Subject: Robot car chassis kit for schools

Hello,

We supply classroom kits to a large school wholesaler and need a two-wheel robot car chassis kit: two driven wheels, steered by their difference in speed. Pupils add their own battery, motor driver, controller and sensors. We expect 20,000 kits a year. The wholesaler reopens the contract every year and asks for a second source for every bought part, so please keep to common ones.

The car runs indoors on dry floors from 6 V (four AA cells). It carries up to 1 kg, batteries and boards included, placed centrally. Loaded, it should reach 0.5 m/s on the level and climb a short 5 degree ramp. It must turn on the spot in a 300 mm wide maze corridor.

Assembled, it goes into a tray 230 mm long, 175 mm wide and 105 mm high. The bare car should stay under 350 g.

Pupils need three places to mount things:
- a flat, clear area for the load, 110 mm along the car by 60 mm across;
- separate room for the batteries and boards, about 85 x 75 mm and 30 mm tall, with the wiring in view when everything is fitted;
- a sensor area at least 40 mm deep in front of the wheels.

Bare boards may lie on any of these surfaces. Our accessories all fasten with M3 screws, so give us at least 30 spare holes for them.

The kit ships unassembled. A pupil builds it with a screwdriver and a small spanner, with no glue or soldering, and takes the wheels off by hand.

We know your shop as sheet cutters who also do light machining. You have no sheet-metal forming, and we can carry tools for two moulded pieces at most.

Regards,
Purchasing, classroom kits

**Design reasoning**

Positions are in mm from the middle of the axle: x towards the tail, y to the side, heights from the floor.

## What 1.3 kg asks of two small motors

The bare car is estimated at 310 g, so it weighs 1.3 kg loaded, or 12.8 N. I take rolling drag as 5% of weight.

- Level: 12.8 x 0.05 / 2 x 0.0335 m = 0.011 N m per wheel.
- 5 degree ramp: the slope adds 12.8 x sin 5° / 2 x 0.0335 = 0.019, making 0.029 N m.
- Structure: if the load creeps forward until the caster floats, each driven wheel carries 6.4 N.

## Three mounting areas in one small turning circle

The corridor allows a radius of 150 mm about the axle's middle. The sensor area pushes everything else behind the front of the wheels.

| Choice | Option | Result |
|---|---|---|
| Mounting areas | one plate, end to end | even with the boards turned, 75 + 110 mm behind x = -33.5 ends at 151.5; the corner sweeps 154 mm: fails |
| | one plate, side by side between the wheels | 60 + 75 + two 26 mm tyres = 187 mm, over 175: fails |
| | **two levels** | corner sweeps 128 mm |
| Third support | fixed skid | 5 N at friction 0.3 adds 0.025 N m per wheel, above the motor's rating |
| | **swivel caster** | rolls; must swing round on reversing |
| Gearmotor | 25 mm metal-geared, about 90 g each | about 430 g in all, over 350 |
| | **TT type, 28 g each** | 310 g in all |
| Wheel | 45 mm | about 0.47 m/s loaded: too slow |
| | **67 mm** | 0.67 m/s loaded |

The lower plate, the base, carries the drive, boards and sensors. The upper plate, the deck, carries the load.

## Drive

The TT gearmotor is a common 1:48 unit. At 6 V it turns 220 rpm free, is rated at 0.02 N m and stalls at 0.08 N m and 1.5 A. At 0.011 N m it turns about 190 rpm, and 190/60 x π x 0.067 = 0.67 m/s. The ramp takes it above its rating but well below stall.

The wheel overhangs the shaft: 6.4 N x 17 mm = 109 N mm at the hub's mouth. The flatted acetal section has a modulus of about 10.4 mm³, so the stress is about 10 MPa against a strength of about 60; fatigue where the flats end has to be tested.

## Holding the wheels upright

Each gearmotor bolts to a block under the base. The wheel's centre is 39.7 mm outboard of the block's screws, so the joint sees 6.4 x 39.7 = 254 N mm across the car. The wheel also sits 20.6 mm ahead of the block, which adds 6.4 x 20.6 = 132 N mm lengthwise.

Acrylic limits the screws to 0.1 N m, about 0.1 / (0.2 x 0.003) = 167 N each. Two screws keep a 6 mm wide seat closed up to 333 x 6/6 = 333 N mm. With both moments, 254/6 + 132/14 = 52 N is only just under 333/6 = 56 N, and acrylic relaxes, so a closed joint isn't shown; a central load asks 31 N. The clamping force that remains has to be measured, or the bar made thicker. A bracket cut from 4 mm acrylic would open at 222 N mm. A folded steel angle needs forming that the shop lacks. The block is therefore 6 mm aluminium bar, 14 x 24 mm.

The base is 4 mm thick. Taking only the 14 mm over the block, less two 3.3 mm holes, the stress is 254 / (7.4 x 4²/6) = 13 MPa, and about twice that at the holes' edges, where crazing has to be tested. At 2 mm it would be 51 MPa, too close to acrylic's strength of about 70 MPa.

## Heights that must agree

The axle is at 33.5 mm and half a block is 12 mm, so the base's underside is at 45.5. A stock caster with a 25 mm roller stands 35.5 mm high, and 10 mm standoffs fill the difference.

Above the base, boards need 30 mm plus 2.4 mm for screw heads and 1 mm for the sheet that covers them. Stock 40 mm standoffs give 36.6 mm over the sheet and keep the car 93.9 mm high.

Three standoffs carry the deck without rocking. They stand at x = -3.5 and 99, close to the axle and the caster's swivel at 101.5, so the load crosses only about 30 mm of the base to the nearest block or caster standoff.

## Base and deck outlines

The base is 201 mm long and 86 mm wide between the wheels, 8.7 mm clear of each tyre. Ahead of them it widens to a rounded 121 mm nose that reaches 47 mm beyond the tyres on the centreline. It has 37 spare M3 holes. Four of these, at x = 89 and 97, can take a second pair of gearmotors, but only with the caster and the rear deck standoffs off, since the standoffs' screw heads would foul the gearboxes.

The deck is 140 x 86 x 2 mm, clear so that the wiring shows. Acrylic insulates bare boards, which an aluminium plate would not.

The eight steel screw heads in the base could still short a bare board. A polypropylene cover sheet, 129 x 86 x 1 mm, therefore lies on them. Its three 5.2 mm holes grip the long standoffs, which measure 5.4 mm over the corners. Holes of 4 mm repeat the spare ones below, and the sheet can bend down to the base where a screw pulls on it.

## Pieces and processes at 20,000 kits

| Piece | Per kit | Material | Process and what it asks |
|---|---|---|---|
| Base, deck | 1 each | acrylic | laser-cut; flat outlines and through holes only |
| Cover sheet | 1 | polypropylene | laser-cut, likewise |
| Motor block | 2 | aluminium 6061-T6 | sawn from flat bar; one end faced and tapped, then cross-drilled |
| Rim | 2 | ABS | injection-moulded; draft, even walls, two slides for the tyre seat |
| Tyre | 2 | natural rubber | compression-moulded; four tread segments, stripped off a core |
| Standoffs | 3 long, 4 short | brass | bought, M3 |
| Gearmotor, caster | 2, 1 | various | bought complete |
| Screws, nuts | 22, 4 | steel | bought M3 x 30, x 8 and x 5; lock nuts |

The rim and tyre use up the two moulds. Pulling a wheel off by hand rules out a screw, so a small crush rib on each flat of the rim's socket grips the shaft.

## Leads

The motors come with leads soldered on. These run inboard of the blocks, forward under the base and up through an 18 mm hole at x = -24. They cross no moving joint. The pupil's supply must give 3 A with both motors stalled, and should limit the current.

## Building and service

1. The factory fits the tyres to the rims and bags the parts.
2. The pupil bolts a block to each gearmotor, making a mirrored pair, and screws both under the base from above.
3. The short standoffs and caster follow. Its fork swings aside for the rear screws.
4. The long standoffs go on, the cover sheet is pushed down over them onto the screw heads, the leads go up through the hole, and the wheels are pushed on with the far shaft end supported. To pull one off, the pupil holds its gearbox, since 40 N at the axle, 12 mm below the base, makes 480 N mm and would open the block joint.
5. The deck goes on last. Three screws free it for work on the boards.

## Check against the brief

| Target | Verdict |
|---|---|
| 1 kg, central, on the level | met: 0.011 N m per wheel against 0.02 rated; deck 9.8 x 102.5/4 / (86 x 2²/6) = 4.4 MPa against about 70 |
| 0.5 m/s loaded | met by calculation: 0.67 m/s with 6 V at the motors; cells and a motor driver that together lose more than about 1.3 V bring it below 0.5, so the buyer must be asked for a low-loss driver |
| Short 5 degree ramp | to be tested: 0.029 N m is above the rating, so short climbs only; the buyer must give the ramp's length, for measuring the motors' heat over it |
| 6 V supply | met: the gearmotors take 5 to 10 V |
| 300 mm corridor | met: 255 mm circle, set by the deck's rear corners |
| Tray 230 x 175 x 105 mm | met: 207 x 155 x 94 mm, caster trailing |
| Under 350 g | met: 310 g, estimated |
| Load area 110 x 60 mm | met: 121 x 68 mm between screw heads |
| Board room 85 x 75 x 30 mm, in view | met: 97 x 86 mm between standoffs, 36.6 mm high; seen through the clear deck, or from the open sides where a load covers it |
| Sensor area 40 mm deep | met: 47 mm on the centreline, at least 40 mm over the middle 67 mm |
| Bare boards on any surface | met: the plates insulate, and the cover sheet lies over the steel screw heads in the base |
| 30 spare M3 holes | met: 37, though four lie over the gearboxes, with no room for a nut |
| Hand assembly, wheels off by hand | met in layout; wheel force, estimated at 40 N, to be tested |
| Two moulds, no sheet forming | met |
| Second sources | open: the types are common, but second suppliers are still to be named; a second caster must match the 28 x 21 mm holes and the 35.5 mm height, and a second long standoff the 4.7 mm flats |

What else stays open:

- **Three-point support.** With the load at the deck's centre, the support triangle reaches 36 mm to each side, and as little as 25 mm while the caster swings round. A heavy load on a rear corner, or ahead of the axle, can tip the car, so the deck needs a mark for the load's place.
- **Small roller.** With about 5.1 N on the caster, a 3 mm step takes 5.1 x 8.1/9.5 = 4.3 N of push, and both motors stalled give 4.8 N. The buyer must say how high the ramp's lip is.
- **Acrylic under screws.** At 0.1 N m a standoff already bears with about 19 MPa. Overtightening cracks the plate, and a hard bump, or a stall under full load, can briefly open the block joint. The kit needs a screwdriver that slips at 0.1 N m, and the block a wider seat.
- **Single front standoff.** The deck's front corners overhang it by 43 mm to each side; the stress when one is pressed has to be worked out.
- **Plastic gears.** How long they bear a stall is unknown and must be tested.

design.py (build123d, millimetres) builds the pieces and their assembly, and ends with product, the parts list, where each made piece names the folder of its shop programs. Its other words: bodies: what moves as one, the first standing still; joins: how the copies of a body hold; joints: a tree, each at 0 in the pose drawn; rolls: how it runs on the floor; cables: drawn only; order: each copy with the way it comes from, and how far; show: about six seconds of the product at work; along: threaded on before the wire is fixed; carries: the load of its use; yearly: how many are made in a year; spec: the ratings, loads, sizes and flows of such a product; drives: what moves each axis; tools: tool points with their payload.

FILE: design.py
"""Two-wheel robot car chassis kit, assembled. The nose points to -x, the left side to -y; the origin lies under the middle of the axle."""
from functools import cache
from math import cos, pi, radians, sin, sqrt, tan

from build123d import *


DRAFT, BORE_DRAFT, LEAD_IN, EDGE_BREAK = 1, 0.6, 0.3, 0.4
M3, M3_PITCH, M3_CLEAR, M3_TAP_DRILL, M3_HEAD_H = 3.0, 0.5, 3.3, 2.5, 2.4
DRILL_POINT = M3_TAP_DRILL / 2 / tan(radians(59))

# Wheel; z runs outboard from the end of the hub
WHEEL_D, TYRE_W, HUB_PROUD = 67, 26, 4
WHEEL_MID = HUB_PROUD + TYRE_W / 2
RIM_D, RIM_W, LIP_T, LIP_LEAN, BARREL_D, BARREL_BORE, LIP_BORE = 51, 25, 1.2, 0.15, 46, 42.6, 45.4
RIM_BACK, RIM_FACE = WHEEL_MID - RIM_W / 2, WHEEL_MID + RIM_W / 2
BEAD_W, BEAD_RIB, BEAD_STRETCH = 1.8, 1.0, 1.2  # the tyre is stretched over the barrel and the lips' edges; ribs keep its beads against the lips
SPOKES, SPOKE_ROOT_W, SPOKE_TIP_W, SPOKE_T, SPOKE_DROP, SPOKE_BLEND = 5, 8.4, 5.2, 1.8, 2.6, 6
WINDOW_D, LIP_R, DISH_D, DISH_DEPTH, DISH_LEAN, CAP_D = 40, 1, 16, 2.6, 0.3, 8.5
WHEEL_NUT_D, WHEEL_NUT_H, WHEEL_NUT_PCD = 1.8, 1.2, 12.4
HUB_D, RIB_T, RIB_HUB_H, RIB_RIM_H = 9.4, 1.1, 7, 5  # hub and the ribs behind the spokes
SOCKET_DEPTH, SOCKET_MOUTH, SOCKET_PLAY, SOCKET_CORE = 8.5, 4.5, 0.05, (5.2, 3.4)  # socket for the TT output shaft, whose flats drive it
CRUSH_RIB_D, CRUSH, CRUSH_RAMP = 0.8, 0.12, 2  # only a rib on each flat grips, so the wheel goes on and comes off with about 40 N
TYRE_WALL = 2.4
CROWN_DROP, CROWN_W, TREAD_EDGE_D, TREAD_EDGE_W = 1.2, 20.4, 61.2, 24.8
SIDE_RIB_D, SIDE_RIB_W = 60, 1
TREAD_BLOCKS, TREAD_JOG, CROSS_GROOVE_W, CROSS_GROOVE_DEPTH = 30, 2.6, 1.3, 1.0
RING_GROOVES, RING_PITCH, RING_GROOVE_W, RING_GROOVE_DEPTH = 6, 3.2, 1.0, 0.7

# Bought TT gearmotor; x runs from the output axis toward the motor, z outboard along that axis
CASE_H, CASE_W, CASE_R, CASE_EDGE, SEAM = 22.4, 18.8, 4, 0.6, 0.15
CASE_FRONT, CASE_BACK, NECK_END = -CASE_H / 2, 26, 37.5
NECK_D, NECK_AF, NECK_PLAY = 22, 17.2, 0.15
TAB_L, TAB_W, TAB_T, TAB_R, TAB_HOLE = 5, 5, 2.8, 0.6, 2.4
MOUNT_X, MOUNT_PITCH, MOUNT_HOLE = 20.6, 17.5, 3.1  # the TT gearmotor's standard mounting
PEG_X, PEG_PITCH, PEG_D, PEG_H = 24.1, 18, 1.8, 3
CASE_SCREW_X, CASE_SCREW_PITCH, CASE_SCREW_D, CASE_SCREW_L = 23.3, 12, 1.7, 12  # on the wheel side
CASE_SCREW_HEAD, CASE_SCREW_SEAT, CASE_SCREW_SINK = (3.3, 1.3), 3.6, 1.5
LOCATOR_X, LOCATOR_D, LOCATOR_H = 11, 4, 2  # locating boss on the wheel side
LUG_X, LUG_L, LUG_TOP, LUG_W, LUG_H, LUG_HOOK = 32.4, 3.8, 2.4, 3.6, 2, 0.8
STRAP_X, STRAP_T, STRAP_W, STRAP_JOGGLE, STRAP_EYE = 29.8, 1.2, 9, 2, 15
STRAP_END_W, STRAP_END_R, STRAP_WINDOW, STRAP_TIP = 10, 1.5, (4.4, 4.4), (1.2, 3.6)
SHAFT_D, SHAFT_AF, SHAFT_L, FLAT_L, SHAFT_DIMPLE = 5.4, 3.7, 36.6, 8, (1.9, 0.6)  # TT output shaft
FLAT_Z = SHAFT_L / 2 - FLAT_L
COLLAR_D, COLLAR_L, JOURNAL_PLAY = 7.5, 15.8, 0.2  # the shaft's shoulders within the case

# Its size 130 motor; z runs along the shaft from the front face
MOTOR_D, MOTOR_AF, MOTOR_L, CAN_L, CAN_EDGE, END_CAP_EDGE = 20.1, 15.1, 25, 21, 0.8, 1.8
TAIL_D, TAIL_L, MOTOR_SHAFT_D, MOTOR_SHAFT_PROUD = 10, 2, 2, 0.5
KEY_W, KEY_L, KEY_DEPTH, GROOVE_W, GROOVE_DEPTH, CAN_TAB = 4, 2.4, 1.6, 2.4, 0.9, (0.6, 2, 1)
HOLDER_L, HOLDER_DEPTH = 2.2, 2
TAG_PITCH, TAG_W, TAG_T, TAG_PROUD, TAG_HOLE = 11.8, 1.8, 0.3, 3, 1
TAG_Z = -CAN_L - HOLDER_L / 2
LEAD_D = 1.4

# Block, standoffs and plates
BLOCK_L, BLOCK_W, BLOCK_T, BLOCK_HOLE, BLOCK_PITCH, BLOCK_Y = 24, 14, 6, 3.2, 8, 25
THREAD_DEPTH, DRILL_DEPTH, COUNTERSINK = 7, 9, 3.4  # the block's blind M3 holes
STANDOFF_AF, LONG_STANDOFF, SHORT_STANDOFF, STANDOFF_CHAMFER = 4.7, 40, 10, 0.3
STANDOFF_THREAD = 10  # full thread in each end of a long standoff; a deck screw takes 6 of it
BASE_T, BASE_L, BODY_W, TAIL_X, TAIL_R = 4, 201, 86, 120.5, 9
NOSE_X = TAIL_X - BASE_L
NOSE_W, NOSE_DEPTH, NOSE_SIDE_R = 122, 42.5, 35
SHOULDER_X, SHOULDER_ANGLE, SHOULDER_R, SHOULDER_TIP_R = -37, 19, 10, 1.5
CABLE_HOLE_X, CABLE_HOLE_D, WIDE_HOLE = -24, 18, 4
SMALL_HOLE = 3  # the least that the laser cuts cleanly in this sheet
DECK_L, DECK_W, DECK_T, DECK_R = 140, 86, 2, 1
DECK_X = TAIL_X - DECK_L / 2
DECK_POSTS = [(-3.5, 0), (99, 37), (99, -37)]
COVER_L, COVER_T, COVER_GRIP = 129, 1, 5.2  # the cover sheet's holes grip the corners of the long standoffs
COVER_X = TAIL_X - COVER_L / 2
SPARE_BLOCK_X = 93  # a second pair of gearmotors may go here
SPARE_PAIRS = [(-70.5, 10.5), (-56.5, 40), (-46.5, 12), (-43.5, 40), (-32.5, 29.5), (-11.5, 37), (4.5, 37), (46.5, 8.5), (83, 37), (89.5, 34)]
SPARE_SINGLES = [(-70.5, 0), (11, 0), (16.5, 0), (59, 0), (73, 0), (79, 0), (88, 0), (4, 19), (33, -21), (43.5, -26.5), (50, 19), (51, 29), (80, 19.5)]
SPARE_WIDE, SPARE_SMALL = (109, 17.5), (-75.5, 11)

# Heights and places of the assembled car
AXLE_Z = WHEEL_D / 2
BASE_Z = AXLE_Z + BLOCK_L / 2
DECK_Z = BASE_Z + BASE_T + LONG_STANDOFF
COVER_Z = BASE_Z + BASE_T + M3_HEAD_H
GEARBOX_Y = BLOCK_Y + BLOCK_T / 2 + CASE_W / 2

# Bought caster; z = 0 is the top of its flange
CASTER_X, CASTER_Z, CASTER_PITCH, CASTER_HOLE = 101.5, BASE_Z - SHORT_STANDOFF, (28, 21), 3.6
SHEET, SHEET_BEND, EAR_R, EAR_FLARE, PAD_R, PAD_H = 0.8, 1.7, 3.8, (6, 32), (10.6, 12.6), 3.5
SWIVEL_PLAY, TRACK_R, TRACK_W, TRACK_H = 0.2, 7.6, 5, 1.3  # the ball track, pressed into the fork's crown
FORK_TOP = -SHEET - PAD_H - SWIVEL_PLAY
FORK_D, FORK_W, FORK_WAIST_R, FORK_BACK, SKIRT_H, SKIRT_X, SKIRT_R, EYE_R, TRAIL = 24, 17, 4, 11, 4, -6, 5, 4.2, 12.5
ROLLER_D, ROLLER_W, ROLLER_CROWN, ROLLER_EDGE, ROLLER_HUB_D, ROLLER_PLAY = 25, 12, 0.3, 1.2, 8, 0.3
ROLLER_RECESS_D, ROLLER_WEB, ROLLER_LEAN = 18, 6, 0.3
ROLLER_PIN, ROLLER_PIN_HEAD, ROLLER_PIN_CURL = 4, (6.4, 1.5), 1.6
ROLLER_Z = ROLLER_D / 2 - CASTER_Z
RIVET_D, RIVET_HEAD, RIVET_UPSET = 5, (9.6, 1.6), (7, 1)

FROM_FOOT = (Align.CENTER, Align.CENTER, Align.MIN)
FROM_LEFT = (Align.MIN, Align.CENTER)


def mirrored(points):
    return [(x, side * y) for x, y in points for side in (1, -1)]


def block_holes(x):
    return mirrored([(x - BLOCK_PITCH / 2, BLOCK_Y), (x + BLOCK_PITCH / 2, BLOCK_Y)])


CASTER_POSTS = mirrored([(CASTER_X + end * CASTER_PITCH[0] / 2, CASTER_PITCH[1] / 2) for end in (-1, 1)])
MOUNTS = mirrored([(MOUNT_X, MOUNT_PITCH / 2)])
CASE_SCREWS = mirrored([(CASE_SCREW_X, CASE_SCREW_PITCH / 2)])
PEGS = mirrored([(PEG_X, PEG_PITCH / 2)])


def polar(r, angle):
    return r * cos(angle), r * sin(angle)


def double_d(d, across, plane=Plane.XY):
    """A circle with two flats, which face along y."""
    with BuildSketch(plane) as outline:
        Circle(d / 2)
        Rectangle(2 * d, across, mode=Mode.INTERSECT)
    return outline.sketch


# ---------------------------------------------------------------- plates, block, standoffs
def make_base():
    side_x, side_y = NOSE_X + NOSE_DEPTH, NOSE_W / 2 - NOSE_SIDE_R
    front_r = (NOSE_DEPTH**2 + side_y**2 - NOSE_SIDE_R**2) / (2 * (NOSE_DEPTH - NOSE_SIDE_R))
    front = Vector(NOSE_X + front_r, 0)
    blend = front + (Vector(side_x, side_y) - front).normalized() * front_r
    with BuildPart() as base:
        with BuildSketch() as plan:
            # nose: three tangent arcs, cut back to the shoulders
            with BuildLine():
                ThreePointArc(blend, (NOSE_X, 0), (blend.X, -blend.Y))
                for side in (1, -1):
                    RadiusArc((blend.X, side * blend.Y), (side_x, side * NOSE_W / 2), side * NOSE_SIDE_R)
                Polyline((side_x, NOSE_W / 2), (TAIL_X, NOSE_W / 2), (TAIL_X, -NOSE_W / 2), (side_x, -NOSE_W / 2))
            make_face()
            with BuildLine():
                shoulder = PolarLine((SHOULDER_X, BODY_W / 2), NOSE_W / 2, 90 + SHOULDER_ANGLE)
                Polyline(shoulder @ 1, (TAIL_X, (shoulder @ 1).Y), (TAIL_X, BODY_W / 2), shoulder @ 0)
            wheel_room = make_face(mode=Mode.SUBTRACT)
            mirror(wheel_room, Plane.XZ, mode=Mode.SUBTRACT)
            fillet(plan.vertices().group_by(Axis.X)[-1], TAIL_R)
            fillet(plan.vertices().filter_by(lambda v: abs(v.X - SHOULDER_X) < 0.01), SHOULDER_R)
            fillet(plan.vertices().group_by(lambda v: round(abs(v.Y), 3))[-1], SHOULDER_TIP_R)
        extrude(amount=BASE_T)
        with Locations((CABLE_HOLE_X, 0)):
            Hole(CABLE_HOLE_D / 2)
        with Locations(*block_holes(MOUNT_X), *DECK_POSTS, *block_holes(SPARE_BLOCK_X), *mirrored(SPARE_PAIRS), *SPARE_SINGLES):
            Hole(M3_CLEAR / 2)
        # all four of the caster's holes fit M3 closely, so that each standoff seats all round
        with Locations(*CASTER_POSTS):
            Hole(M3_CLEAR / 2)
        with Locations(*mirrored([SPARE_WIDE])):
            Hole(WIDE_HOLE / 2)
        with Locations(*mirrored([SPARE_SMALL])):
            Hole(SMALL_HOLE / 2)
    return base.part


def make_deck():
    with BuildPart() as deck:
        with BuildSketch():
            RectangleRounded(DECK_L, DECK_W, DECK_R)
        extrude(amount=DECK_T)
        with Locations(*[(x - DECK_X, y) for x, y in DECK_POSTS]):
            Hole(M3_CLEAR / 2)
    return deck.part


def make_cover_sheet():
    """Insulates boards from the screw heads in the base, on which it lies; it repeats the spare holes below."""
    spares = [*block_holes(SPARE_BLOCK_X), *mirrored([*SPARE_PAIRS, SPARE_WIDE]), *SPARE_SINGLES]
    with BuildPart() as cover:
        with BuildSketch():
            RectangleRounded(COVER_L, BODY_W, TAIL_R)
        extrude(amount=COVER_T)
        with Locations(*[(x - COVER_X, y) for x, y in DECK_POSTS]):
            Hole(COVER_GRIP / 2)
        with Locations(*[(x - COVER_X, y) for x, y in spares if x > DECK_POSTS[0][0]]):
            Hole(WIDE_HOLE / 2)
    return cover.part


def tapped_hole(thread):
    """Half section of a blind M3 hole that enters at z = 0 and runs to -z."""
    drilled = thread + DRILL_DEPTH - THREAD_DEPTH
    with BuildSketch(Plane.XZ) as section:
        with BuildLine():
            Polyline((0, 0), (COUNTERSINK / 2, 0), (M3 / 2, (M3 - COUNTERSINK) / 2), (M3 / 2, -thread), (M3_TAP_DRILL / 2, -thread),
                     (M3_TAP_DRILL / 2, -drilled), (0, -drilled - DRILL_POINT), close=True)
        make_face()
    return section.sketch


def make_motor_block():
    with BuildPart() as block:
        Box(BLOCK_W, BLOCK_T, BLOCK_L)
        with Locations(Plane.XZ), GridLocations(0, MOUNT_PITCH, 1, 2):
            Hole(BLOCK_HOLE / 2)
        hole = revolve(tapped_hole(THREAD_DEPTH), Axis.Z, mode=Mode.PRIVATE)
        with Locations((0, 0, BLOCK_L / 2)), GridLocations(BLOCK_PITCH, 0, 2, 1):
            add(hole, mode=Mode.SUBTRACT)
    return block.part


def hexagon_bar(across, length, chamfer_length):
    """Hexagon from z = 0 up, its corners turned off at both ends."""
    corner = across / sqrt(3)
    with BuildPart() as bar:
        with BuildSketch():
            RegularPolygon(across / 2, 6, major_radius=False)
        extrude(amount=length)
        with BuildSketch(Plane.XZ):
            for z, way in ((0, 1), (length, -1)):
                with BuildLine():
                    Polyline((corner - chamfer_length, z), (corner + 1, z), (corner + 1, z + way * (chamfer_length + 1)), close=True)
                make_face()
        revolve(axis=Axis.Z, mode=Mode.SUBTRACT)
    return bar.part


def make_long_standoff():
    with BuildPart() as standoff:
        add(hexagon_bar(STANDOFF_AF, LONG_STANDOFF, STANDOFF_CHAMFER))
        hole = revolve(tapped_hole(STANDOFF_THREAD), Axis.Z, mode=Mode.PRIVATE)
        with Locations(Pos(0, 0, LONG_STANDOFF), Rot(180, 0, 0)):
            add(hole, mode=Mode.SUBTRACT)
    return standoff.part


def make_short_standoff():
    with BuildPart() as standoff:
        add(hexagon_bar(STANDOFF_AF, SHORT_STANDOFF, STANDOFF_CHAMFER))
        Hole(M3 / 2)
        chamfer(standoff.edges().filter_by(GeomType.CIRCLE).group_by(SortBy.RADIUS)[0], (COUNTERSINK - M3) / 2)
    return standoff.part


# ---------------------------------------------------------------- bought gearmotor
# It comes closed, greased and wired. Its four gear stages, rotor and magnets are left undrawn
STRAP_SEAT = CASE_BACK + MOTOR_L


def across_x(x):
    return Plane.YZ.offset(x)


@cache
def case_half():
    """What the gear case and its cover share; the seam is z = 0."""
    with BuildPart() as half:
        # body
        with BuildSketch() as plan:
            with Locations((CASE_FRONT, 0)):
                Rectangle(CASE_BACK - CASE_FRONT, CASE_H, align=FROM_LEFT)
            fillet(plan.vertices().group_by(Axis.X)[0], CASE_R)
        extrude(amount=CASE_W / 2, taper=DRAFT)
        fillet(half.edges().group_by(Axis.Z)[-1].sort_by(Axis.X)[:-1], CASE_EDGE)
        chamfer(half.edges().group_by(Axis.Z)[0].sort_by(Axis.X)[:-1], SEAM)
        # neck, and the motor's seat in it
        extrude(double_d(NECK_D, NECK_AF, across_x(NECK_END)), amount=CASE_BACK - NECK_END - CASE_EDGE)
        extrude(double_d(MOTOR_D + 2 * NECK_PLAY, MOTOR_AF + 2 * NECK_PLAY, across_x(CASE_BACK)), amount=MOTOR_L, mode=Mode.SUBTRACT)
        split(bisect_by=Plane.XY)
        # tab at the front
        with BuildSketch():
            with Locations((CASE_FRONT - TAB_L, 0)):
                RectangleRounded(2 * TAB_L, TAB_W, TAB_R, align=FROM_LEFT)
            with Locations((CASE_FRONT - TAB_L / 2, 0)):
                Circle(TAB_HOLE / 2, mode=Mode.SUBTRACT)
        extrude(amount=TAB_T / 2)
        # hook for the strap
        with BuildSketch(Plane.XZ):
            with Locations((LUG_X, NECK_AF / 2)):
                Polygon((0, 0), (LUG_L, 0), (LUG_TOP, LUG_H), (-LUG_HOOK, LUG_H), (-LUG_HOOK, STRAP_T), (0, STRAP_T), align=None)
        extrude(amount=LUG_W / 2, both=True)
        # bearing of the output shaft, and mounting holes
        Hole((SHAFT_D + JOURNAL_PLAY) / 2)
        Cylinder(COLLAR_D / 2 + JOURNAL_PLAY, COLLAR_L + JOURNAL_PLAY, mode=Mode.SUBTRACT)
        with Locations(*MOUNTS):
            Hole(MOUNT_HOLE / 2)
    return half.part


def make_gear_case():
    """The inboard half; the holes for the cover's pegs run through it."""
    with BuildPart() as case:
        add(case_half())
        with Locations(*PEGS):
            Hole(PEG_D / 2)
        with Locations(*CASE_SCREWS):
            Cylinder(CASE_SCREW_D / 2, CASE_SCREW_L / 2, align=FROM_FOOT, mode=Mode.SUBTRACT)
    return case.part


def make_gear_cover():
    """The outboard half, with the locating boss and the seats of the case screws."""
    with BuildPart() as cover:
        add(case_half())
        with Locations((LOCATOR_X, 0, CASE_W / 2)):
            Cylinder(LOCATOR_D / 2, LOCATOR_H, align=FROM_FOOT)
        fillet(cover.edges().filter_by(GeomType.CIRCLE).group_by(Axis.Z)[-1], EDGE_BREAK)
        with Locations(*[(x, y, -PEG_H) for x, y in PEGS]):
            Cylinder(PEG_D / 2, PEG_H, align=FROM_FOOT)
        with Locations(*[(x, y, CASE_W / 2) for x, y in CASE_SCREWS]):
            CounterBoreHole(CASE_SCREW_D / 2, CASE_SCREW_SEAT / 2, CASE_SCREW_SINK)
    return cover.part


def make_output_shaft():
    """Flatted at both ends; the wheel takes the outer one."""
    with BuildPart() as shaft:
        Cylinder(SHAFT_D / 2, SHAFT_L / 2, align=FROM_FOOT)
        with Locations((0, 0, FLAT_Z)), GridLocations(0, SHAFT_AF + SHAFT_D, 1, 2):
            Box(SHAFT_D, SHAFT_D, FLAT_L, align=FROM_FOOT, mode=Mode.SUBTRACT)
        chamfer(shaft.edges().group_by(Axis.Z)[-1], LEAD_IN)
        with Locations((0, 0, SHAFT_L / 2)):
            Hole(SHAFT_DIMPLE[0] / 2, SHAFT_DIMPLE[1])
        mirror(about=Plane.XY)
        Cylinder(COLLAR_D / 2, COLLAR_L)
    return shaft.part


def strap_form(off):
    """All within a U that lies `off` outside the strap's inner face: it hugs the motor, and steps up onto the neck."""
    leg = [(STRAP_X - STRAP_TIP[0], NECK_AF / 2 + off), (NECK_END + off / 4, NECK_AF / 2 + off), (NECK_END + STRAP_JOGGLE + off / 4, MOTOR_AF / 2 + off), (STRAP_SEAT + off, MOTOR_AF / 2 + off)]
    with BuildPart() as form:
        with BuildSketch(Plane.XZ) as section:
            Polygon(*[(x, -z) for x, z in leg], *leg[::-1], align=None)
            fillet(section.vertices().group_by(Axis.X)[-1], END_CAP_EDGE + off)
        extrude(amount=STRAP_EYE / 2, both=True)
    return form.part


def make_strap():
    with BuildPart() as strap:
        add(strap_form(STRAP_T))
        add(strap_form(0), mode=Mode.SUBTRACT)
        # each leg ends in a wider loop with a finger tip
        with BuildSketch():
            with Locations((STRAP_X, 0)):
                RectangleRounded(NECK_END + STRAP_JOGGLE - STRAP_X, STRAP_END_W, STRAP_END_R, align=FROM_LEFT)
                SlotOverall(STRAP_TIP[1], 2 * STRAP_TIP[0], rotation=90)
            with Locations((NECK_END, 0)):
                Rectangle(MOTOR_L, STRAP_W, align=FROM_LEFT)
            with Locations((LUG_X, 0)):
                Rectangle(*STRAP_WINDOW, align=FROM_LEFT, mode=Mode.SUBTRACT)
        extrude(amount=CASE_W, both=True, mode=Mode.INTERSECT)
        # eye round the motor's tail
        extrude(double_d(STRAP_EYE, MOTOR_AF - 2 * END_CAP_EDGE, across_x(STRAP_SEAT)), amount=STRAP_T)
        with Locations(across_x(STRAP_SEAT)):
            Hole(TAIL_D / 2 + NECK_PLAY)
    return strap.part


def motor_edges(z):
    """A place on each of the motor's two round sides."""
    return Locations(*[Pos(0, 0, z) * Rot(0, 0, angle) * Pos(MOTOR_D / 2, 0, 0) for angle in (0, 180)])


def make_motor_can():
    """With a tab bent into each groove of the end cap, and the tail of the rotor's shaft."""
    tail = -MOTOR_L - TAIL_L - MOTOR_SHAFT_PROUD
    with BuildPart() as can:
        extrude(double_d(MOTOR_D, MOTOR_AF), amount=-CAN_L)
        fillet(can.edges().group_by(Axis.Z)[-1], CAN_EDGE)
        with motor_edges(-CAN_L):
            Box(2 * KEY_DEPTH, KEY_W, KEY_L, align=FROM_FOOT, mode=Mode.SUBTRACT)
        with motor_edges(KEY_L - CAN_L), Locations((-GROOVE_DEPTH, 0)):
            Box(*CAN_TAB, align=(Align.MIN, Align.CENTER, Align.MAX))
        with Locations((0, 0, tail)):
            Cylinder(MOTOR_SHAFT_D / 2, -tail, align=FROM_FOOT)
        chamfer(can.edges().group_by(Axis.Z)[0], LEAD_IN)
    return can.part


def make_motor_end_cap():
    with BuildPart() as cap:
        extrude(double_d(MOTOR_D, MOTOR_AF, Plane.XY.offset(-MOTOR_L)), amount=MOTOR_L - CAN_L)
        fillet(cap.edges().group_by(Axis.Z)[0], END_CAP_EDGE)
        # two grooved keys fill the can's notches
        with BuildSketch(Plane.XY.offset(-CAN_L)):
            Circle(MOTOR_D / 2)
            Rectangle(2 * MOTOR_D, KEY_W, mode=Mode.INTERSECT)
            Rectangle(MOTOR_D - 2 * KEY_DEPTH, MOTOR_AF, mode=Mode.SUBTRACT)
        extrude(amount=KEY_L)
        with motor_edges(-MOTOR_L):
            Box(2 * GROOVE_DEPTH, GROOVE_W, MOTOR_L, align=FROM_FOOT, mode=Mode.SUBTRACT)
        # rear bearing, and the pocket for the brush holder and its tags
        with Locations((0, 0, -MOTOR_L - TAIL_L)):
            Cylinder(TAIL_D / 2, TAIL_L, align=FROM_FOOT)
        chamfer(cap.edges().group_by(Axis.Z)[0], EDGE_BREAK)
        Hole(MOTOR_SHAFT_D / 2, MOTOR_L + TAIL_L)
        with Locations((0, MOTOR_AF / 2, TAG_Z)):
            Box(TAG_PITCH + TAG_T, 2 * HOLDER_DEPTH, HOLDER_L, mode=Mode.SUBTRACT)
    return cap.part


def make_brush_holder():
    with BuildPart() as holder:
        Box(TAG_PITCH - TAG_T, HOLDER_DEPTH, HOLDER_L, align=(Align.CENTER, Align.MAX, Align.CENTER))
    return holder.part


def make_motor_tag():
    """The outer end of a brush, to which a lead is soldered."""
    with BuildPart() as tag:
        with BuildSketch(Plane.YZ) as outline:
            with Locations((-HOLDER_DEPTH, 0)):
                Rectangle(HOLDER_DEPTH + TAG_PROUD, TAG_W, align=FROM_LEFT)
            fillet(outline.vertices().group_by(Axis.X)[-1], TAG_W / 3)
            with Locations((TAG_PROUD - TAG_W / 2, 0)):
                Circle(TAG_HOLE / 2, mode=Mode.SUBTRACT)
        extrude(amount=TAG_T / 2, both=True)
    return tag.part


# ---------------------------------------------------------------- wheel
SPOKE_END = RIM_FACE - SPOKE_DROP
DISH_FLOOR = RIM_FACE - DISH_DEPTH


def make_rim():
    slope, bore, lip = tan(radians(DRAFT)), BARREL_BORE / 2, RIM_W / 2 - LIP_T
    under = DISH_FLOOR - SPOKE_T
    reach = bore + 0.5
    with BuildPart() as rim:
        # hub, dished nave with its cap, and the dome from which the spokes are cut
        with BuildSketch(Plane.XZ):
            with BuildLine():
                Polyline((DISH_D / 2 + SPOKE_T, RIM_FACE - SPOKE_T), (DISH_D / 2 + SPOKE_T - DISH_LEAN, under), (HUB_D / 2 + slope * under, under), (HUB_D / 2, EDGE_BREAK), (HUB_D / 2 - EDGE_BREAK, 0), (0, 0),
                         (0, RIM_FACE), (CAP_D / 2 - EDGE_BREAK, RIM_FACE), (CAP_D / 2, RIM_FACE - EDGE_BREAK), (CAP_D / 2 + DISH_LEAN / 3, DISH_FLOOR),
                         (DISH_D / 2 - DISH_LEAN, DISH_FLOOR), (DISH_D / 2, RIM_FACE), (DISH_D / 2 + SPOKE_T, RIM_FACE))
                for drop in (0, SPOKE_T):
                    TangentArc((DISH_D / 2 + SPOKE_T, RIM_FACE - drop), (reach, SPOKE_END - drop), tangent=(1, 0))
                Line((reach, SPOKE_END), (reach, SPOKE_END - SPOKE_T))
            make_face()
        revolve(axis=Axis.Z)
        # five windows leave the spokes, and a ledge inside the barrel
        with BuildSketch() as windows:
            Circle(WINDOW_D / 2)
            taper = (SPOKE_ROOT_W - SPOKE_TIP_W) / (WINDOW_D - DISH_D)
            with PolarLocations(0, SPOKES):
                Polygon(*[(x, side * (SPOKE_ROOT_W / 2 - taper * (x - DISH_D / 2))) for x, side in ((0, -1), (reach, -1), (reach, 1), (0, 1))], align=None, mode=Mode.SUBTRACT)
            fillet(windows.vertices().filter_by(lambda v: Vector(v).length < DISH_D / 2), SPOKE_BLEND)
        extrude(amount=RIM_FACE, mode=Mode.SUBTRACT)
        # barrel with its lips and bead ribs
        with BuildSketch(Plane.XZ) as barrel:
            seat = [(RIM_D / 2, RIM_W / 2 - EDGE_BREAK), (RIM_D / 2, lip + LIP_LEAN), (BARREL_D / 2, lip), (BARREL_D / 2, lip - BEAD_W), (BARREL_D / 2 + BEAD_RIB, lip - BEAD_W - 0.2),
                    (BARREL_D / 2 + BEAD_RIB, lip - BEAD_W - 1.2), (BARREL_D / 2, lip - BEAD_W - 1.4)]
            Polygon((bore, SPOKE_END + 0.4), (bore, under - 0.2), (bore + tan(radians(BORE_DRAFT)) * (under - RIM_BACK), RIM_BACK + LIP_T), (LIP_BORE / 2, RIM_BACK), (RIM_D / 2 - EDGE_BREAK, RIM_BACK),
                    *[(r, WHEEL_MID - z) for r, z in seat], *[(r, WHEEL_MID + z) for r, z in seat[::-1]],
                    (RIM_D / 2 - EDGE_BREAK, RIM_FACE), (LIP_BORE / 2, RIM_FACE), (LIP_BORE / 2 - 0.6, RIM_FACE - LIP_T), (bore + 0.1, RIM_FACE - LIP_T - 0.3), align=None)
            fillet(barrel.vertices().filter_by(lambda v: abs(v.X - LIP_BORE / 2) < 0.01), LIP_R)
        revolve(axis=Axis.Z)
        # a rib behind each spoke
        with BuildPart(mode=Mode.PRIVATE) as rib:
            with BuildSketch(Plane.XY.offset(RIM_FACE - SPOKE_T / 2)):
                with Locations((HUB_D / 2 - 1, 0)):
                    Rectangle(reach + 1.5 - HUB_D / 2, RIB_T + 0.2, align=FROM_LEFT)
            extrude(amount=-RIB_HUB_H - 2 * DISH_DEPTH, taper=DRAFT / 2)
            with BuildSketch(Plane.XZ):
                Polygon((0, under - RIB_HUB_H), (reach + 1, under - RIB_RIM_H), (reach + 1, SPOKE_END - SPOKE_T / 2), ((DISH_D / 2 + reach) / 2, RIM_FACE - SPOKE_T + 0.2), (DISH_D / 2 + SPOKE_T / 2, RIM_FACE - SPOKE_T + 0.2),
                        (DISH_D / 2 + SPOKE_T / 2, under + SPOKE_T / 2), (0, under + SPOKE_T / 2), align=None)
            extrude(amount=RIB_T, both=True, mode=Mode.INTERSECT)
        with PolarLocations(0, SPOKES):
            add(rib.part)
        # five mock wheel nuts in the dish
        with Locations((0, 0, DISH_FLOOR)), PolarLocations(WHEEL_NUT_PCD / 2, SPOKES):
            Cone(WHEEL_NUT_D / 2, WHEEL_NUT_D / 2 - 0.2, WHEEL_NUT_H, align=FROM_FOOT)
        # socket with its lead-in and crush ribs, cored on up to the cap
        socket, flare = (SHAFT_D + SOCKET_PLAY, SHAFT_AF + SOCKET_PLAY), 2 * SOCKET_MOUTH * tan(radians(BORE_DRAFT))
        extrude(double_d(*[size + flare for size in socket]), amount=SOCKET_MOUTH, taper=BORE_DRAFT, mode=Mode.SUBTRACT)
        extrude(double_d(*socket, Plane.XY.offset(SOCKET_MOUTH)), amount=SOCKET_DEPTH - SOCKET_MOUTH, mode=Mode.SUBTRACT)
        chamfer(rim.faces().sort_by(Axis.Z)[0].inner_wires()[0].edges(), LEAD_IN)
        with Locations((0, 0, LEAD_IN + CRUSH_RAMP)), GridLocations(0, SHAFT_AF - CRUSH + CRUSH_RIB_D, 1, 2):
            Cylinder(CRUSH_RIB_D / 2, SOCKET_DEPTH, align=FROM_FOOT)
            Cone(CRUSH_RIB_D / 4, CRUSH_RIB_D / 2, CRUSH_RAMP, align=(Align.CENTER, Align.CENTER, Align.MAX))
        extrude(double_d(*SOCKET_CORE, Plane.XY.offset(SOCKET_DEPTH)), amount=RIM_FACE - SPOKE_T - SOCKET_DEPTH, taper=BORE_DRAFT, mode=Mode.SUBTRACT)
    return rim.part


def make_tyre():
    lip, r, row = RIM_W / 2 - LIP_T, WHEEL_D / 2, CROWN_W / 2
    seat, foot = (BARREL_D - BEAD_STRETCH) / 2, (RIM_D - BEAD_STRETCH) / 2
    with BuildPart() as tyre:
        with BuildSketch(Plane.XZ):
            with BuildLine():
                crown = ThreePointArc((r - CROWN_DROP, -row), (r, 0), (r - CROWN_DROP, row))
                lining = ThreePointArc((r - CROWN_DROP - TYRE_WALL + 0.2, 1.5 - row), (r - TYRE_WALL, 0), (r - CROWN_DROP - TYRE_WALL + 0.2, row - 1.5))
                for way in (1, -1):
                    shoulder = TangentArc((r - CROWN_DROP, way * row), (TREAD_EDGE_D / 2, way * TREAD_EDGE_W / 2), tangent=((crown % 1).X, way * (crown % 1).Y))
                    wall = ThreePointArc(shoulder @ 1, (RIM_D / 2 + 2.5, way * TYRE_W / 2), (foot, way * RIM_W / 2))
                    # bead and hollow
                    bead = Polyline(wall @ 1, (foot, way * (lip + LIP_LEAN)), (seat, way * lip), (seat, way * (lip - BEAD_W)), (RIM_D / 2 + 0.5, way * (lip - BEAD_W)))
                    ThreePointArc(bead @ 1, (RIM_D / 2 + 2.5, way * (TYRE_W / 2 - TYRE_WALL + 0.2)), lining @ ((1 + way) / 2))
            make_face()
            # a rib parts each sidewall from the tread
            with Locations((SIDE_RIB_D / 2, 0)), GridLocations(0, TYRE_W - SIDE_RIB_W, 1, 2):
                Circle(SIDE_RIB_W / 2)
            # grooves round the tread
            heights = [(k - (RING_GROOVES - 1) / 2) * RING_PITCH for k in range(RING_GROOVES)]
            with Locations(*[(r - CROWN_DROP * (z / row) ** 2 - RING_GROOVE_DEPTH, z) for z in heights]):
                Rectangle(TYRE_WALL, RING_GROOVE_W, align=FROM_LEFT, mode=Mode.SUBTRACT)
        revolve(axis=Axis.Z)
        # cross grooves, which jog over the middle rows and run out at the shoulders
        with BuildPart(mode=Mode.PRIVATE) as groove:
            with BuildSketch(Plane.YZ):
                path = [(TREAD_JOG / 2, TYRE_W), (TREAD_JOG / 2, RING_PITCH), (-TREAD_JOG / 2, -RING_PITCH), (-TREAD_JOG / 2, -TYRE_W)]
                Polygon(*[(y - CROSS_GROOVE_W / 2, z) for y, z in path], *[(y + CROSS_GROOVE_W / 2, z) for y, z in path[::-1]], align=None)
            extrude(amount=WHEEL_D)
            with BuildSketch(Plane.XZ):
                with BuildLine():
                    edge = r - CROSS_GROOVE_DEPTH - CROWN_DROP * (TYRE_W / CROWN_W) ** 2
                    ThreePointArc((edge, -TYRE_W / 2), (r - CROSS_GROOVE_DEPTH, 0), (edge, TYRE_W / 2))
                    Polyline((edge, TYRE_W / 2), (r + 1, TYRE_W / 2), (r + 1, -TYRE_W / 2), (edge, -TYRE_W / 2))
                make_face()
            extrude(amount=TREAD_JOG + CROSS_GROOVE_W, both=True, mode=Mode.INTERSECT)
        with PolarLocations(0, TREAD_BLOCKS, 180 / TREAD_BLOCKS):
            add(groove.part, mode=Mode.SUBTRACT)
    return tyre.part


# ---------------------------------------------------------------- bought caster
# It comes riveted and greased. The balls between flange and fork are left undrawn
PAD_Z = -SHEET - PAD_H


def flange_section():
    """Half section of the flange, before it is trimmed: a flat rim round the pad that carries the balls."""
    with BuildSketch(Plane.XZ) as section:
        with BuildLine():
            middle = FilletPolyline((0, PAD_Z + SHEET / 2), (PAD_R[0], PAD_Z + SHEET / 2), (PAD_R[1], -SHEET / 2), (CASTER_PITCH[0], -SHEET / 2), radius=SHEET_BEND, mode=Mode.PRIVATE)
            for side in (1, -1):
                for edge in middle.wire().order_edges():
                    points = [edge @ u + (edge % u).rotate(Axis.Z, 90 * side) * SHEET / 2 for u in (0, 0.5, 1)]
                    ThreePointArc(*points) if edge.geom_type == GeomType.CIRCLE else Line(points[0], points[2])
            Line((0, PAD_Z), (0, PAD_Z + SHEET))
            Line((CASTER_PITCH[0], -SHEET), (CASTER_PITCH[0], 0))
        make_face()
    return section.sketch


def flange_outline():
    """Four round ears with hollow edges between them."""
    x, y = CASTER_PITCH[0] / 2, CASTER_PITCH[1] / 2
    long_edge, short_edge = radians(90 + EAR_FLARE[0]), radians(-EAR_FLARE[1])
    with BuildSketch() as outline:
        with BuildLine():
            a, middle, b = (Vector(x, y) + polar(EAR_R, angle) for angle in (long_edge, pi / 4, short_edge))
            ThreePointArc(a, middle, b)
            TangentArc(a, (0, a.Y - a.X * tan(radians(EAR_FLARE[0] / 2))), tangent=polar(1, long_edge + pi / 2))
            TangentArc(b, (b.X - b.Y * tan(radians(EAR_FLARE[1] / 2)), 0), tangent=polar(1, short_edge - pi / 2))
            mirror(about=Plane.XZ)
            mirror(about=Plane.YZ)
        make_face()
    return outline.sketch


def make_caster_flange():
    with BuildPart() as flange:
        revolve(flange_section(), Axis.Z)
        extrude(flange_outline(), amount=PAD_Z, mode=Mode.INTERSECT)
        Hole(RIVET_D / 2)
        with GridLocations(*CASTER_PITCH, 2, 2):
            Hole(CASTER_HOLE / 2)
    return flange.part


def fork_form(inset):
    """The fork before it is trimmed: all that lies `inset` or more within its outer face."""
    with BuildPart() as form:
        with BuildSketch(Plane.XY.offset(FORK_TOP - inset)) as plan:
            Circle(FORK_D / 2 - inset)
            Rectangle(2 * TRAIL - inset, FORK_W - 2 * inset, align=FROM_LEFT)
            fillet(plan.vertices().filter_by(lambda v: 0 < v.X < TRAIL and abs(v.Y) > 1), FORK_WAIST_R + inset)
        extrude(amount=-CASTER_Z)
        fillet(form.edges().group_by(Axis.Z)[-1], SHEET_BEND - inset)
    return form.part


def make_caster_fork():
    crown = FORK_TOP - SHEET
    with BuildPart() as fork:
        add(fork_form(0))
        add(fork_form(SHEET), mode=Mode.SUBTRACT)
        # skirt and legs, seen from the side
        with BuildSketch(Plane.XZ) as side:
            with BuildLine():
                eye = CenterArc((TRAIL, ROLLER_Z), EYE_R, 0, 360, mode=Mode.PRIVATE)
                front = PointArcTangentLine((SKIRT_X, FORK_TOP - SKIRT_H), eye, Side.RIGHT)
                back = PointArcTangentLine((FORK_BACK, FORK_TOP - SHEET_BEND), eye, Side.LEFT)
                ThreePointArc(front @ 1, (TRAIL, ROLLER_Z - EYE_R), back @ 1)
                Polyline(back @ 0, (FORK_BACK, 0), (-FORK_D, 0), (-FORK_D, FORK_TOP - SKIRT_H), front @ 0)
            make_face()
            fillet(side.vertices().filter_by(lambda v: abs(v.X - SKIRT_X) < 0.01), SKIRT_R)
            with Locations((TRAIL, ROLLER_Z)):
                Circle(ROLLER_PIN / 2, mode=Mode.SUBTRACT)
        extrude(amount=FORK_D, both=True, mode=Mode.INTERSECT)
        # ball track
        with BuildSketch(Plane.XZ):
            with BuildLine():
                bead = ThreePointArc((TRACK_R - TRACK_W / 2, crown), (TRACK_R, crown - TRACK_H), (TRACK_R + TRACK_W / 2, crown))
                Line(bead @ 0, bead @ 1)
            make_face()
        revolve(axis=Axis.Z)
        Hole((RIVET_D + SWIVEL_PLAY) / 2)
    return fork.part


def make_swivel_rivet():
    """Its head holds the fork, and its tail is upset over the flange."""
    head_z, tail_z = FORK_TOP - SHEET - SWIVEL_PLAY / 2, PAD_Z + SHEET
    with BuildPart() as rivet:
        for d, z0, z1 in ((RIVET_HEAD[0], head_z - RIVET_HEAD[1], head_z), (RIVET_D, head_z, tail_z), (RIVET_UPSET[0], tail_z, tail_z + RIVET_UPSET[1])):
            with Locations((0, 0, z0)):
                Cylinder(d / 2, z1 - z0, align=FROM_FOOT)
        ends = rivet.edges().filter_by(GeomType.CIRCLE).sort_by(Axis.Z)
        fillet([ends[0], ends[-1]], EDGE_BREAK)
    return rivet.part


def make_caster_roller():
    bore, hub_z = (ROLLER_PIN + ROLLER_PLAY) / 2, FORK_W / 2 - SHEET - ROLLER_PLAY
    with BuildPart() as roller:
        with BuildSketch(Plane.XZ) as section:
            with BuildLine():
                ThreePointArc((ROLLER_D / 2 - ROLLER_CROWN, -ROLLER_W / 2), (ROLLER_D / 2, 0), (ROLLER_D / 2 - ROLLER_CROWN, ROLLER_W / 2))
                for way in (1, -1):
                    Polyline((ROLLER_D / 2 - ROLLER_CROWN, way * ROLLER_W / 2), (ROLLER_RECESS_D / 2, way * ROLLER_W / 2), (ROLLER_RECESS_D / 2 - ROLLER_LEAN, way * ROLLER_WEB / 2),
                             (ROLLER_HUB_D / 2 + ROLLER_LEAN, way * ROLLER_WEB / 2), (ROLLER_HUB_D / 2, way * hub_z), (bore, way * hub_z), (bore, 0))
            make_face()
            fillet(section.vertices().filter_by(lambda v: v.X > ROLLER_D / 2 - 1), ROLLER_EDGE)
        revolve(axis=Axis.Z)
    return roller.part


def make_roller_axle():
    """A semi-tubular rivet: a domed head on one leg, and its hollow end rolled over the other."""
    r, (head_d, head_h) = ROLLER_PIN / 2, ROLLER_PIN_HEAD
    with BuildPart() as rivet:
        with BuildSketch(Plane.XZ):
            with BuildLine():
                TangentArc((0, head_h), (head_d / 2, 0), tangent=(1, 0))
                Polyline((head_d / 2, 0), (r, 0), (r, -FORK_W), (r + ROLLER_PIN_CURL / 2, -FORK_W))
                curl = ThreePointArc((r + ROLLER_PIN_CURL / 2, -FORK_W), (r, -FORK_W - ROLLER_PIN_CURL / 2), (r - ROLLER_PIN_CURL / 2, -FORK_W))
                Polyline(curl @ 1, (0, SHEET - FORK_W), (0, head_h))
            make_face()
        revolve(axis=Axis.Z)
    return rivet.part


# ---------------------------------------------------------------- standard parts
def pan_screw(d, length, head_d, head_h, point):
    with BuildPart() as screw:
        with BuildSketch(Plane.XZ):
            with BuildLine():
                Polyline((0.57 * head_d / 2, head_h), (0, head_h), (0, -length), (point[0] / 2, -length), (d / 2, point[1] - length), (d / 2, 0), (head_d / 2, 0), (head_d / 2, 0.45 * head_h))
                TangentArc((head_d / 2, 0.45 * head_h), (0.57 * head_d / 2, head_h), tangent=(0, 1))
            make_face()
        revolve(axis=Axis.Z)
        with BuildSketch(Plane.XY.offset(head_h)):
            Rectangle(d, d / 4)
            Rectangle(d / 4, d)
        extrude(amount=-0.6 * head_h, mode=Mode.SUBTRACT)
    return screw.part


def m3_screw(length):
    """ISO 7045 pan head."""
    return pan_screw(M3, length, 5.6, M3_HEAD_H, (2.3, 0.36))


def make_case_screw():
    return pan_screw(CASE_SCREW_D, CASE_SCREW_L, *CASE_SCREW_HEAD, (0.3, 1.3))


def make_nut():
    # ISO 10511 M3: its nylon insert locks it, since it clamps plastic beside the motor
    with BuildPart() as nut:
        add(hexagon_bar(5.5, 2.4, 0.35))
        Cylinder(5.2 / 2, 4, align=FROM_FOOT)
        chamfer(nut.edges().group_by(Axis.Z)[-1], EDGE_BREAK)
        Hole(M3 / 2)
    return nut.part

# ---------------------------------------------------------------- assembly
SIDES = (("left", 1, -1), ("right", 2, 1))  # name, number of its copies, sign of y
GEARBOXES = [Location((0, y * GEARBOX_Y, AXLE_Z), (-90 * y, 0, 0)) for _, _, y in SIDES]
MOTORS = [box * Plane((CASE_BACK, 0, 0), x_dir=(0, 1, 0), z_dir=(-1, 0, 0)).location for box in GEARBOXES]
CASTER = Pos(CASTER_X, 0, CASTER_Z)
FLIP = Rot(180, 0, 0)

if __name__ == "__main__":
    block, long_standoff, short_standoff = make_motor_block(), make_long_standoff(), make_short_standoff()
    gear_case, gear_cover, strap = make_gear_case(), make_gear_cover(), make_strap()
    output_shaft, can, end_cap, holder, tag = make_output_shaft(), make_motor_can(), make_motor_end_cap(), make_brush_holder(), make_motor_tag()
    rim, tyre = make_rim(), make_tyre()
    screw_5, screw_8, screw_30, case_screw, nut = m3_screw(5), m3_screw(8), m3_screw(30), make_case_screw(), make_nut()
    assembly = Compound(children=[
        Pos(0, 0, BASE_Z) * make_base(),  # Base-1
        Pos(DECK_X, 0, DECK_Z) * make_deck(),  # Deck-1
        Pos(COVER_X, 0, COVER_Z) * make_cover_sheet(),  # Cover sheet-1
        *[Pos(x, y, BASE_Z + BASE_T) * long_standoff for x, y in DECK_POSTS],  # Long standoff
        *[Pos(x, y, CASTER_Z) * short_standoff for x, y in CASTER_POSTS],  # Short standoff
        *[Pos(MOUNT_X, y * BLOCK_Y, AXLE_Z) * block for _, _, y in SIDES],  # Motor block
        *[box * FLIP * gear_case for box in GEARBOXES],  # Gear case
        *[box * gear_cover for box in GEARBOXES],  # Gear cover
        *[box * Pos(x, y, CASE_W / 2 - CASE_SCREW_SINK) * case_screw for box in GEARBOXES for x, y in CASE_SCREWS],  # Case screw
        *[box * output_shaft for box in GEARBOXES],  # Output shaft
        *[motor * can for motor in MOTORS],  # Motor can
        *[motor * end_cap for motor in MOTORS],  # Motor end cap
        *[motor * Pos(0, MOTOR_AF / 2, TAG_Z) * holder for motor in MOTORS],  # Brush holder
        *[motor * Pos(side * TAG_PITCH / 2, MOTOR_AF / 2, TAG_Z) * tag for motor in MOTORS for side in (1, -1)],  # Motor tag
        *[box * strap for box in GEARBOXES],  # Strap
        *[box * Pos(0, 0, FLAT_Z) * rim for box in GEARBOXES],  # Rim
        *[box * Pos(0, 0, FLAT_Z + WHEEL_MID) * tyre for box in GEARBOXES],  # Tyre
        *[box * Pos(x, y, CASE_W / 2) * screw_30 for box in GEARBOXES for x, y in MOUNTS],  # Motor screw
        *[box * Pos(x, y, -CASE_W / 2 - BLOCK_T) * FLIP * nut for box in GEARBOXES for x, y in MOUNTS],  # Nut
        CASTER * make_caster_flange(),  # Caster flange-1
        CASTER * make_caster_fork(),  # Caster fork-1
        CASTER * make_swivel_rivet(),  # Swivel rivet-1
        CASTER * Location((TRAIL, 0, ROLLER_Z), (90, 0, 0)) * make_caster_roller(),  # Caster roller-1
        CASTER * Location((TRAIL, -FORK_W / 2, ROLLER_Z), (90, 0, 0)) * make_roller_axle(),  # Roller axle-1
        *[Pos(x, y, BASE_Z + BASE_T) * screw_8 for x, y in block_holes(MOUNT_X)],  # Block screw
        *[Pos(x, y, BASE_Z + BASE_T) * screw_8 for x, y in CASTER_POSTS],  # Standoff screw
        *[Pos(x, y, BASE_Z) * FLIP * screw_8 for x, y in DECK_POSTS],  # Standoff screw
        *[Pos(x, y, DECK_Z + DECK_T) * screw_8 for x, y in DECK_POSTS],  # Deck screw
        *[Pos(x, y, CASTER_Z - SHEET) * FLIP * screw_5 for x, y in CASTER_POSTS],  # Caster screw
    ])


# ---------------------------------------------------------------- product
Z, DOWN, FORWARD_TURN = [0, 0, 1], [0, 0, -1], [0, -1, 0]
GEARMOTOR = "TT gearmotor 1:48, dual shaft, size 130 brushed motor with two leads, 6 V (5 to 10 V), 220 rpm and 0.22 A free, 0.08 N m and 1.5 A stalled"
SWIVEL_CASTER = f"swivel caster with ball race, {ROLLER_D} mm PP roller, plate with four holes on {CASTER_PITCH[0]} x {CASTER_PITCH[1]}"


def copies(name, *numbers):
    return [f"{name}-{n}" for n in numbers]


def made(folder, material, finish, **more):
    return {"folder": folder, "material": material, "finish": finish, **more}


def bought(name, material, finish, **more):
    return {"bought": name, "material": material, "finish": finish, **more}


def put(names, way, travel):
    return {"put": names, "from": way, "travel": travel}


def m3_thread(start, end):
    return {"male": False, "d": M3, "pitch": M3_PITCH, "from": start, "to": end}


def standoff(length, tapped, *threads):
    return bought(f"hexagon brass spacer M3 x {length}, female-female, {STANDOFF_AF} across flats, tapped {tapped}", "brass", "brass",
                  threads=[m3_thread([0, 0, start], [0, 0, end]) for start, end in threads])


def drive_order(side, n, y):
    out, inward, pair = [0, y, 0], [0, -y, 0], (2 * n - 1, 2 * n)
    gearmotor = [*[f"{name}-{n}" for name in ("Gear case", "Gear cover", "Output shaft", "Motor can", "Motor end cap", "Brush holder", "Strap")],
                 *copies("Case screw", *pair), *copies("Motor tag", *pair)]
    return [{"group": f"{side} drive", "steps": [
        {"put": gearmotor},
        put(copies("Motor screw", *pair), out, 35),
        put([f"Motor block-{n}"], inward, 20),
        put(copies("Nut", *pair), inward, 10)]},
        put([f"@{side} drive"], DOWN, 30)]


def wheel_order(side, n, y):
    return [{"group": f"{side} road wheel", "steps": [{"put": [f"Rim-{n}"]}, put([f"Tyre-{n}"], [0, y, 0], 35)]}, put([f"@{side} road wheel"], [0, y, 0], 30)]


def lead(y, up, colour):
    """From a solder tag, inboard of the block's nuts and up through the cable hole."""
    tag = [CASE_BACK - TAG_Z, y * (GEARBOX_Y - MOTOR_AF / 2 - TAG_PROUD + TAG_W / 2), AXLE_Z + up * TAG_PITCH / 2]
    return {"d": LEAD_D, "finish": colour, "through": [
        ["frame", tag, [0, -y, 0]],
        ["frame", [MOUNT_X + BLOCK_W / 2, y * 11, AXLE_Z + up * 2], [-1, 0, 0]],
        ["frame", [CABLE_HOLE_X + 14, y * 5, AXLE_Z + up * 2], [-1, 0, 0]],
        ["frame", [CABLE_HOLE_X + up * 2, y * 3, BASE_Z + BASE_T / 2], Z],
        ["frame", [CABLE_HOLE_X + up * 3, y * 6, BASE_Z + BASE_T + 18], [0, y * 0.3, 1]]]}


product = {
    "name": "Two-wheel robot car chassis kit",
    "yearly": 20000,
    "pieces": {
        "Base": made("base", "acrylic", "#17120f plastic"),
        "Deck": made("deck", "acrylic", "clear"),
        "Cover sheet": made("cover_sheet", "PP", "#e6e6e0 plastic"),
        "Motor block": made("motor_block", "aluminium 6061-T6", "aluminium",
                            threads=[m3_thread([x, 0, BLOCK_L / 2], [x, 0, BLOCK_L / 2 - THREAD_DEPTH]) for x in (-BLOCK_PITCH / 2, BLOCK_PITCH / 2)]),
        "Rim": made("rim", "ABS", "#f2d916 plastic"),
        "Tyre": made("tyre", "rubber NR", "black rubber"),
        "Long standoff": standoff(LONG_STANDOFF, f"{STANDOFF_THREAD} deep", (0, STANDOFF_THREAD), (LONG_STANDOFF, LONG_STANDOFF - STANDOFF_THREAD)),
        "Short standoff": standoff(SHORT_STANDOFF, "through", (0, SHORT_STANDOFF)),
        # One gearmotor weighs 28 g; its gears count with the case, its rotor and magnets with the can.
        "Gear case": bought(GEARMOTOR, "ABS", "#f5cf3a plastic", grams=4.5),
        "Gear cover": bought(GEARMOTOR, "ABS", "#f5cf3a plastic", grams=3.5),
        "Case screw": bought(GEARMOTOR, "steel", "nickel"),
        "Output shaft": bought(GEARMOTOR, "acetal (POM)", "white plastic", grams=1.5),
        "Motor can": bought(GEARMOTOR, "steel", "zinc steel", grams=16),
        "Motor end cap": bought(GEARMOTOR, "PA6", "black plastic", grams=1.2),
        "Brush holder": bought(GEARMOTOR, "PA6", "white plastic"),
        "Motor tag": bought(GEARMOTOR, "phosphor bronze", "brass"),
        "Strap": bought(GEARMOTOR, "TPE", "clear"),
        "Caster flange": bought(SWIVEL_CASTER, "steel", "zinc steel"),
        "Swivel rivet": bought(SWIVEL_CASTER, "steel", "zinc steel"),
        "Caster fork": bought(SWIVEL_CASTER, "steel", "zinc steel"),
        "Roller axle": bought(SWIVEL_CASTER, "steel", "zinc steel"),
        "Caster roller": bought(SWIVEL_CASTER, "PP", "#e6e6e0 plastic"),
        "Motor screw": {"bought": "ISO7045 M3x30", "finish": "nickel"},
        "Nut": {"bought": "ISO10511 M3", "finish": "nickel"},
        "Block screw": {"bought": "ISO7045 M3x8", "finish": "nickel"},
        "Standoff screw": {"bought": "ISO7045 M3x8", "finish": "nickel"},
        "Deck screw": {"bought": "ISO7045 M3x8", "finish": "nickel"},
        "Caster screw": {"bought": "ISO7045 M3x5", "finish": "nickel"},
    },
    "bodies": {"frame": ["Base-1"], **{f"{side} wheel": [f"Output shaft-{n}", f"Rim-{n}", f"Tyre-{n}"] for side, n, _ in SIDES},
               "caster fork": ["Caster fork-1", "Roller axle-1"], "caster roller": ["Caster roller-1"]},
    # The tyres grip their rims by their own stretch, and are drawn at their unstretched size
    "joins": [*[[f"{outer}-{n}", f"{inner}-{n}", "press"] for _, n, _ in SIDES for outer, inner in (("Rim", "Output shaft"), ("Tyre", "Rim"))],
              *[["Cover sheet-1", f"Long standoff-{n}", "press"] for n in (1, 2, 3)]],
    "joints": [*[{"name": f"{side} wheel", "type": "hinge", "on": "frame", "moves": f"{side} wheel", "at": [0, y * GEARBOX_Y, AXLE_Z], "axis": FORWARD_TURN} for side, _, y in SIDES],
               {"name": "caster swivel", "type": "hinge", "on": "frame", "moves": "caster fork", "at": [CASTER_X, 0, CASTER_Z + FORK_TOP], "axis": Z},
               {"name": "caster roller", "type": "hinge", "on": "caster fork", "moves": "caster roller", "at": [CASTER_X + TRAIL, 0, ROLLER_D / 2], "axis": FORWARD_TURN}],
    # The gearmotor's catalogue figures at its shaft: at 6 V it turns 220 rpm free, about 165 rpm at its rated torque, and stalls at 0.08 N m; the speed given is the free one.
    "drives": [{"joint": f"{side} wheel", "by": [f"Gear case-{n}", f"Output shaft-{n}"], "rated": 0.02, "peak": 0.08, "speed": 1320} for side, n, _ in SIDES],
    "rolls": {"along": [-1, 0, 0], "wheels": [["left wheel", "Tyre-1"], ["right wheel", "Tyre-2"], ["caster roller", "Caster roller-1"]]},
    "tools": [{"on": "Deck-1", "at": [DECK_X, 0, DECK_Z + DECK_T], "payload_kg": 1}],
    "carries": [{"on": ["Deck-1"], "newtons": 10}],
    # One rail: 6 V (5 to 10 V), 0.44 A running light, 1 A at rated torque and 3 A stalled, from the buyer's battery and dual H-bridge, which the kit does not hold.
    # Left motor: channel A, by its red and black 26 AWG leads. Right motor: channel B, likewise. The leads end free above the cable hole.
    # The two gearmotors are alike and face opposite ways, so driving straight takes opposite polarity on their red leads.
    # There is no brake, encoder, sensor, fuse or stop button; the buyer's supply brings its switch and protection.
    "cables": [lead(y, up, "red plastic" if up == y else "black plastic") for _, _, y in SIDES for up in (1, -1)],
    # Screws that bear on acrylic are tightened to 0.1 N m.
    "order": [
        {"put": ["Base-1"]},
        *drive_order(*SIDES[0]), *drive_order(*SIDES[1]),
        put(copies("Block screw", 1, 2, 3, 4), Z, 15),
        put(copies("Short standoff", 1, 2, 3, 4), DOWN, 15),
        put(copies("Standoff screw", 1, 2, 3, 4), Z, 15),
        put(["Caster flange-1", "Swivel rivet-1", "Caster fork-1", "Roller axle-1", "Caster roller-1"], DOWN, 20),
        put(copies("Caster screw", 1, 2), DOWN, 40),
        *[{"put": [f"Caster screw-{n}"], "path": [[0, 0, -5.1], [0, 8 * y, 0], [0, 0, -30]]} for n, y in ((3, 1), (4, -1))],
        put(copies("Long standoff", 1, 2, 3), Z, 15),
        put(copies("Standoff screw", 5, 6, 7), DOWN, 45),
        put(["Cover sheet-1"], Z, 45),
        *wheel_order(*SIDES[0]), *wheel_order(*SIDES[1]),
        put(["Deck-1"], Z, 15),
        put(copies("Deck screw", 1, 2, 3), Z, 15)],
    "show": [{"move": {"roll": 250}, "seconds": 2},
             {"move": {"roll": 200, "caster swivel": 180}, "seconds": 1},
             {"move": {"roll": -50}, "seconds": 2},
             {"move": {"roll": 0, "caster swivel": 360}, "seconds": 1}],
    "spec": {"grams": 310, "volts": 6},
}
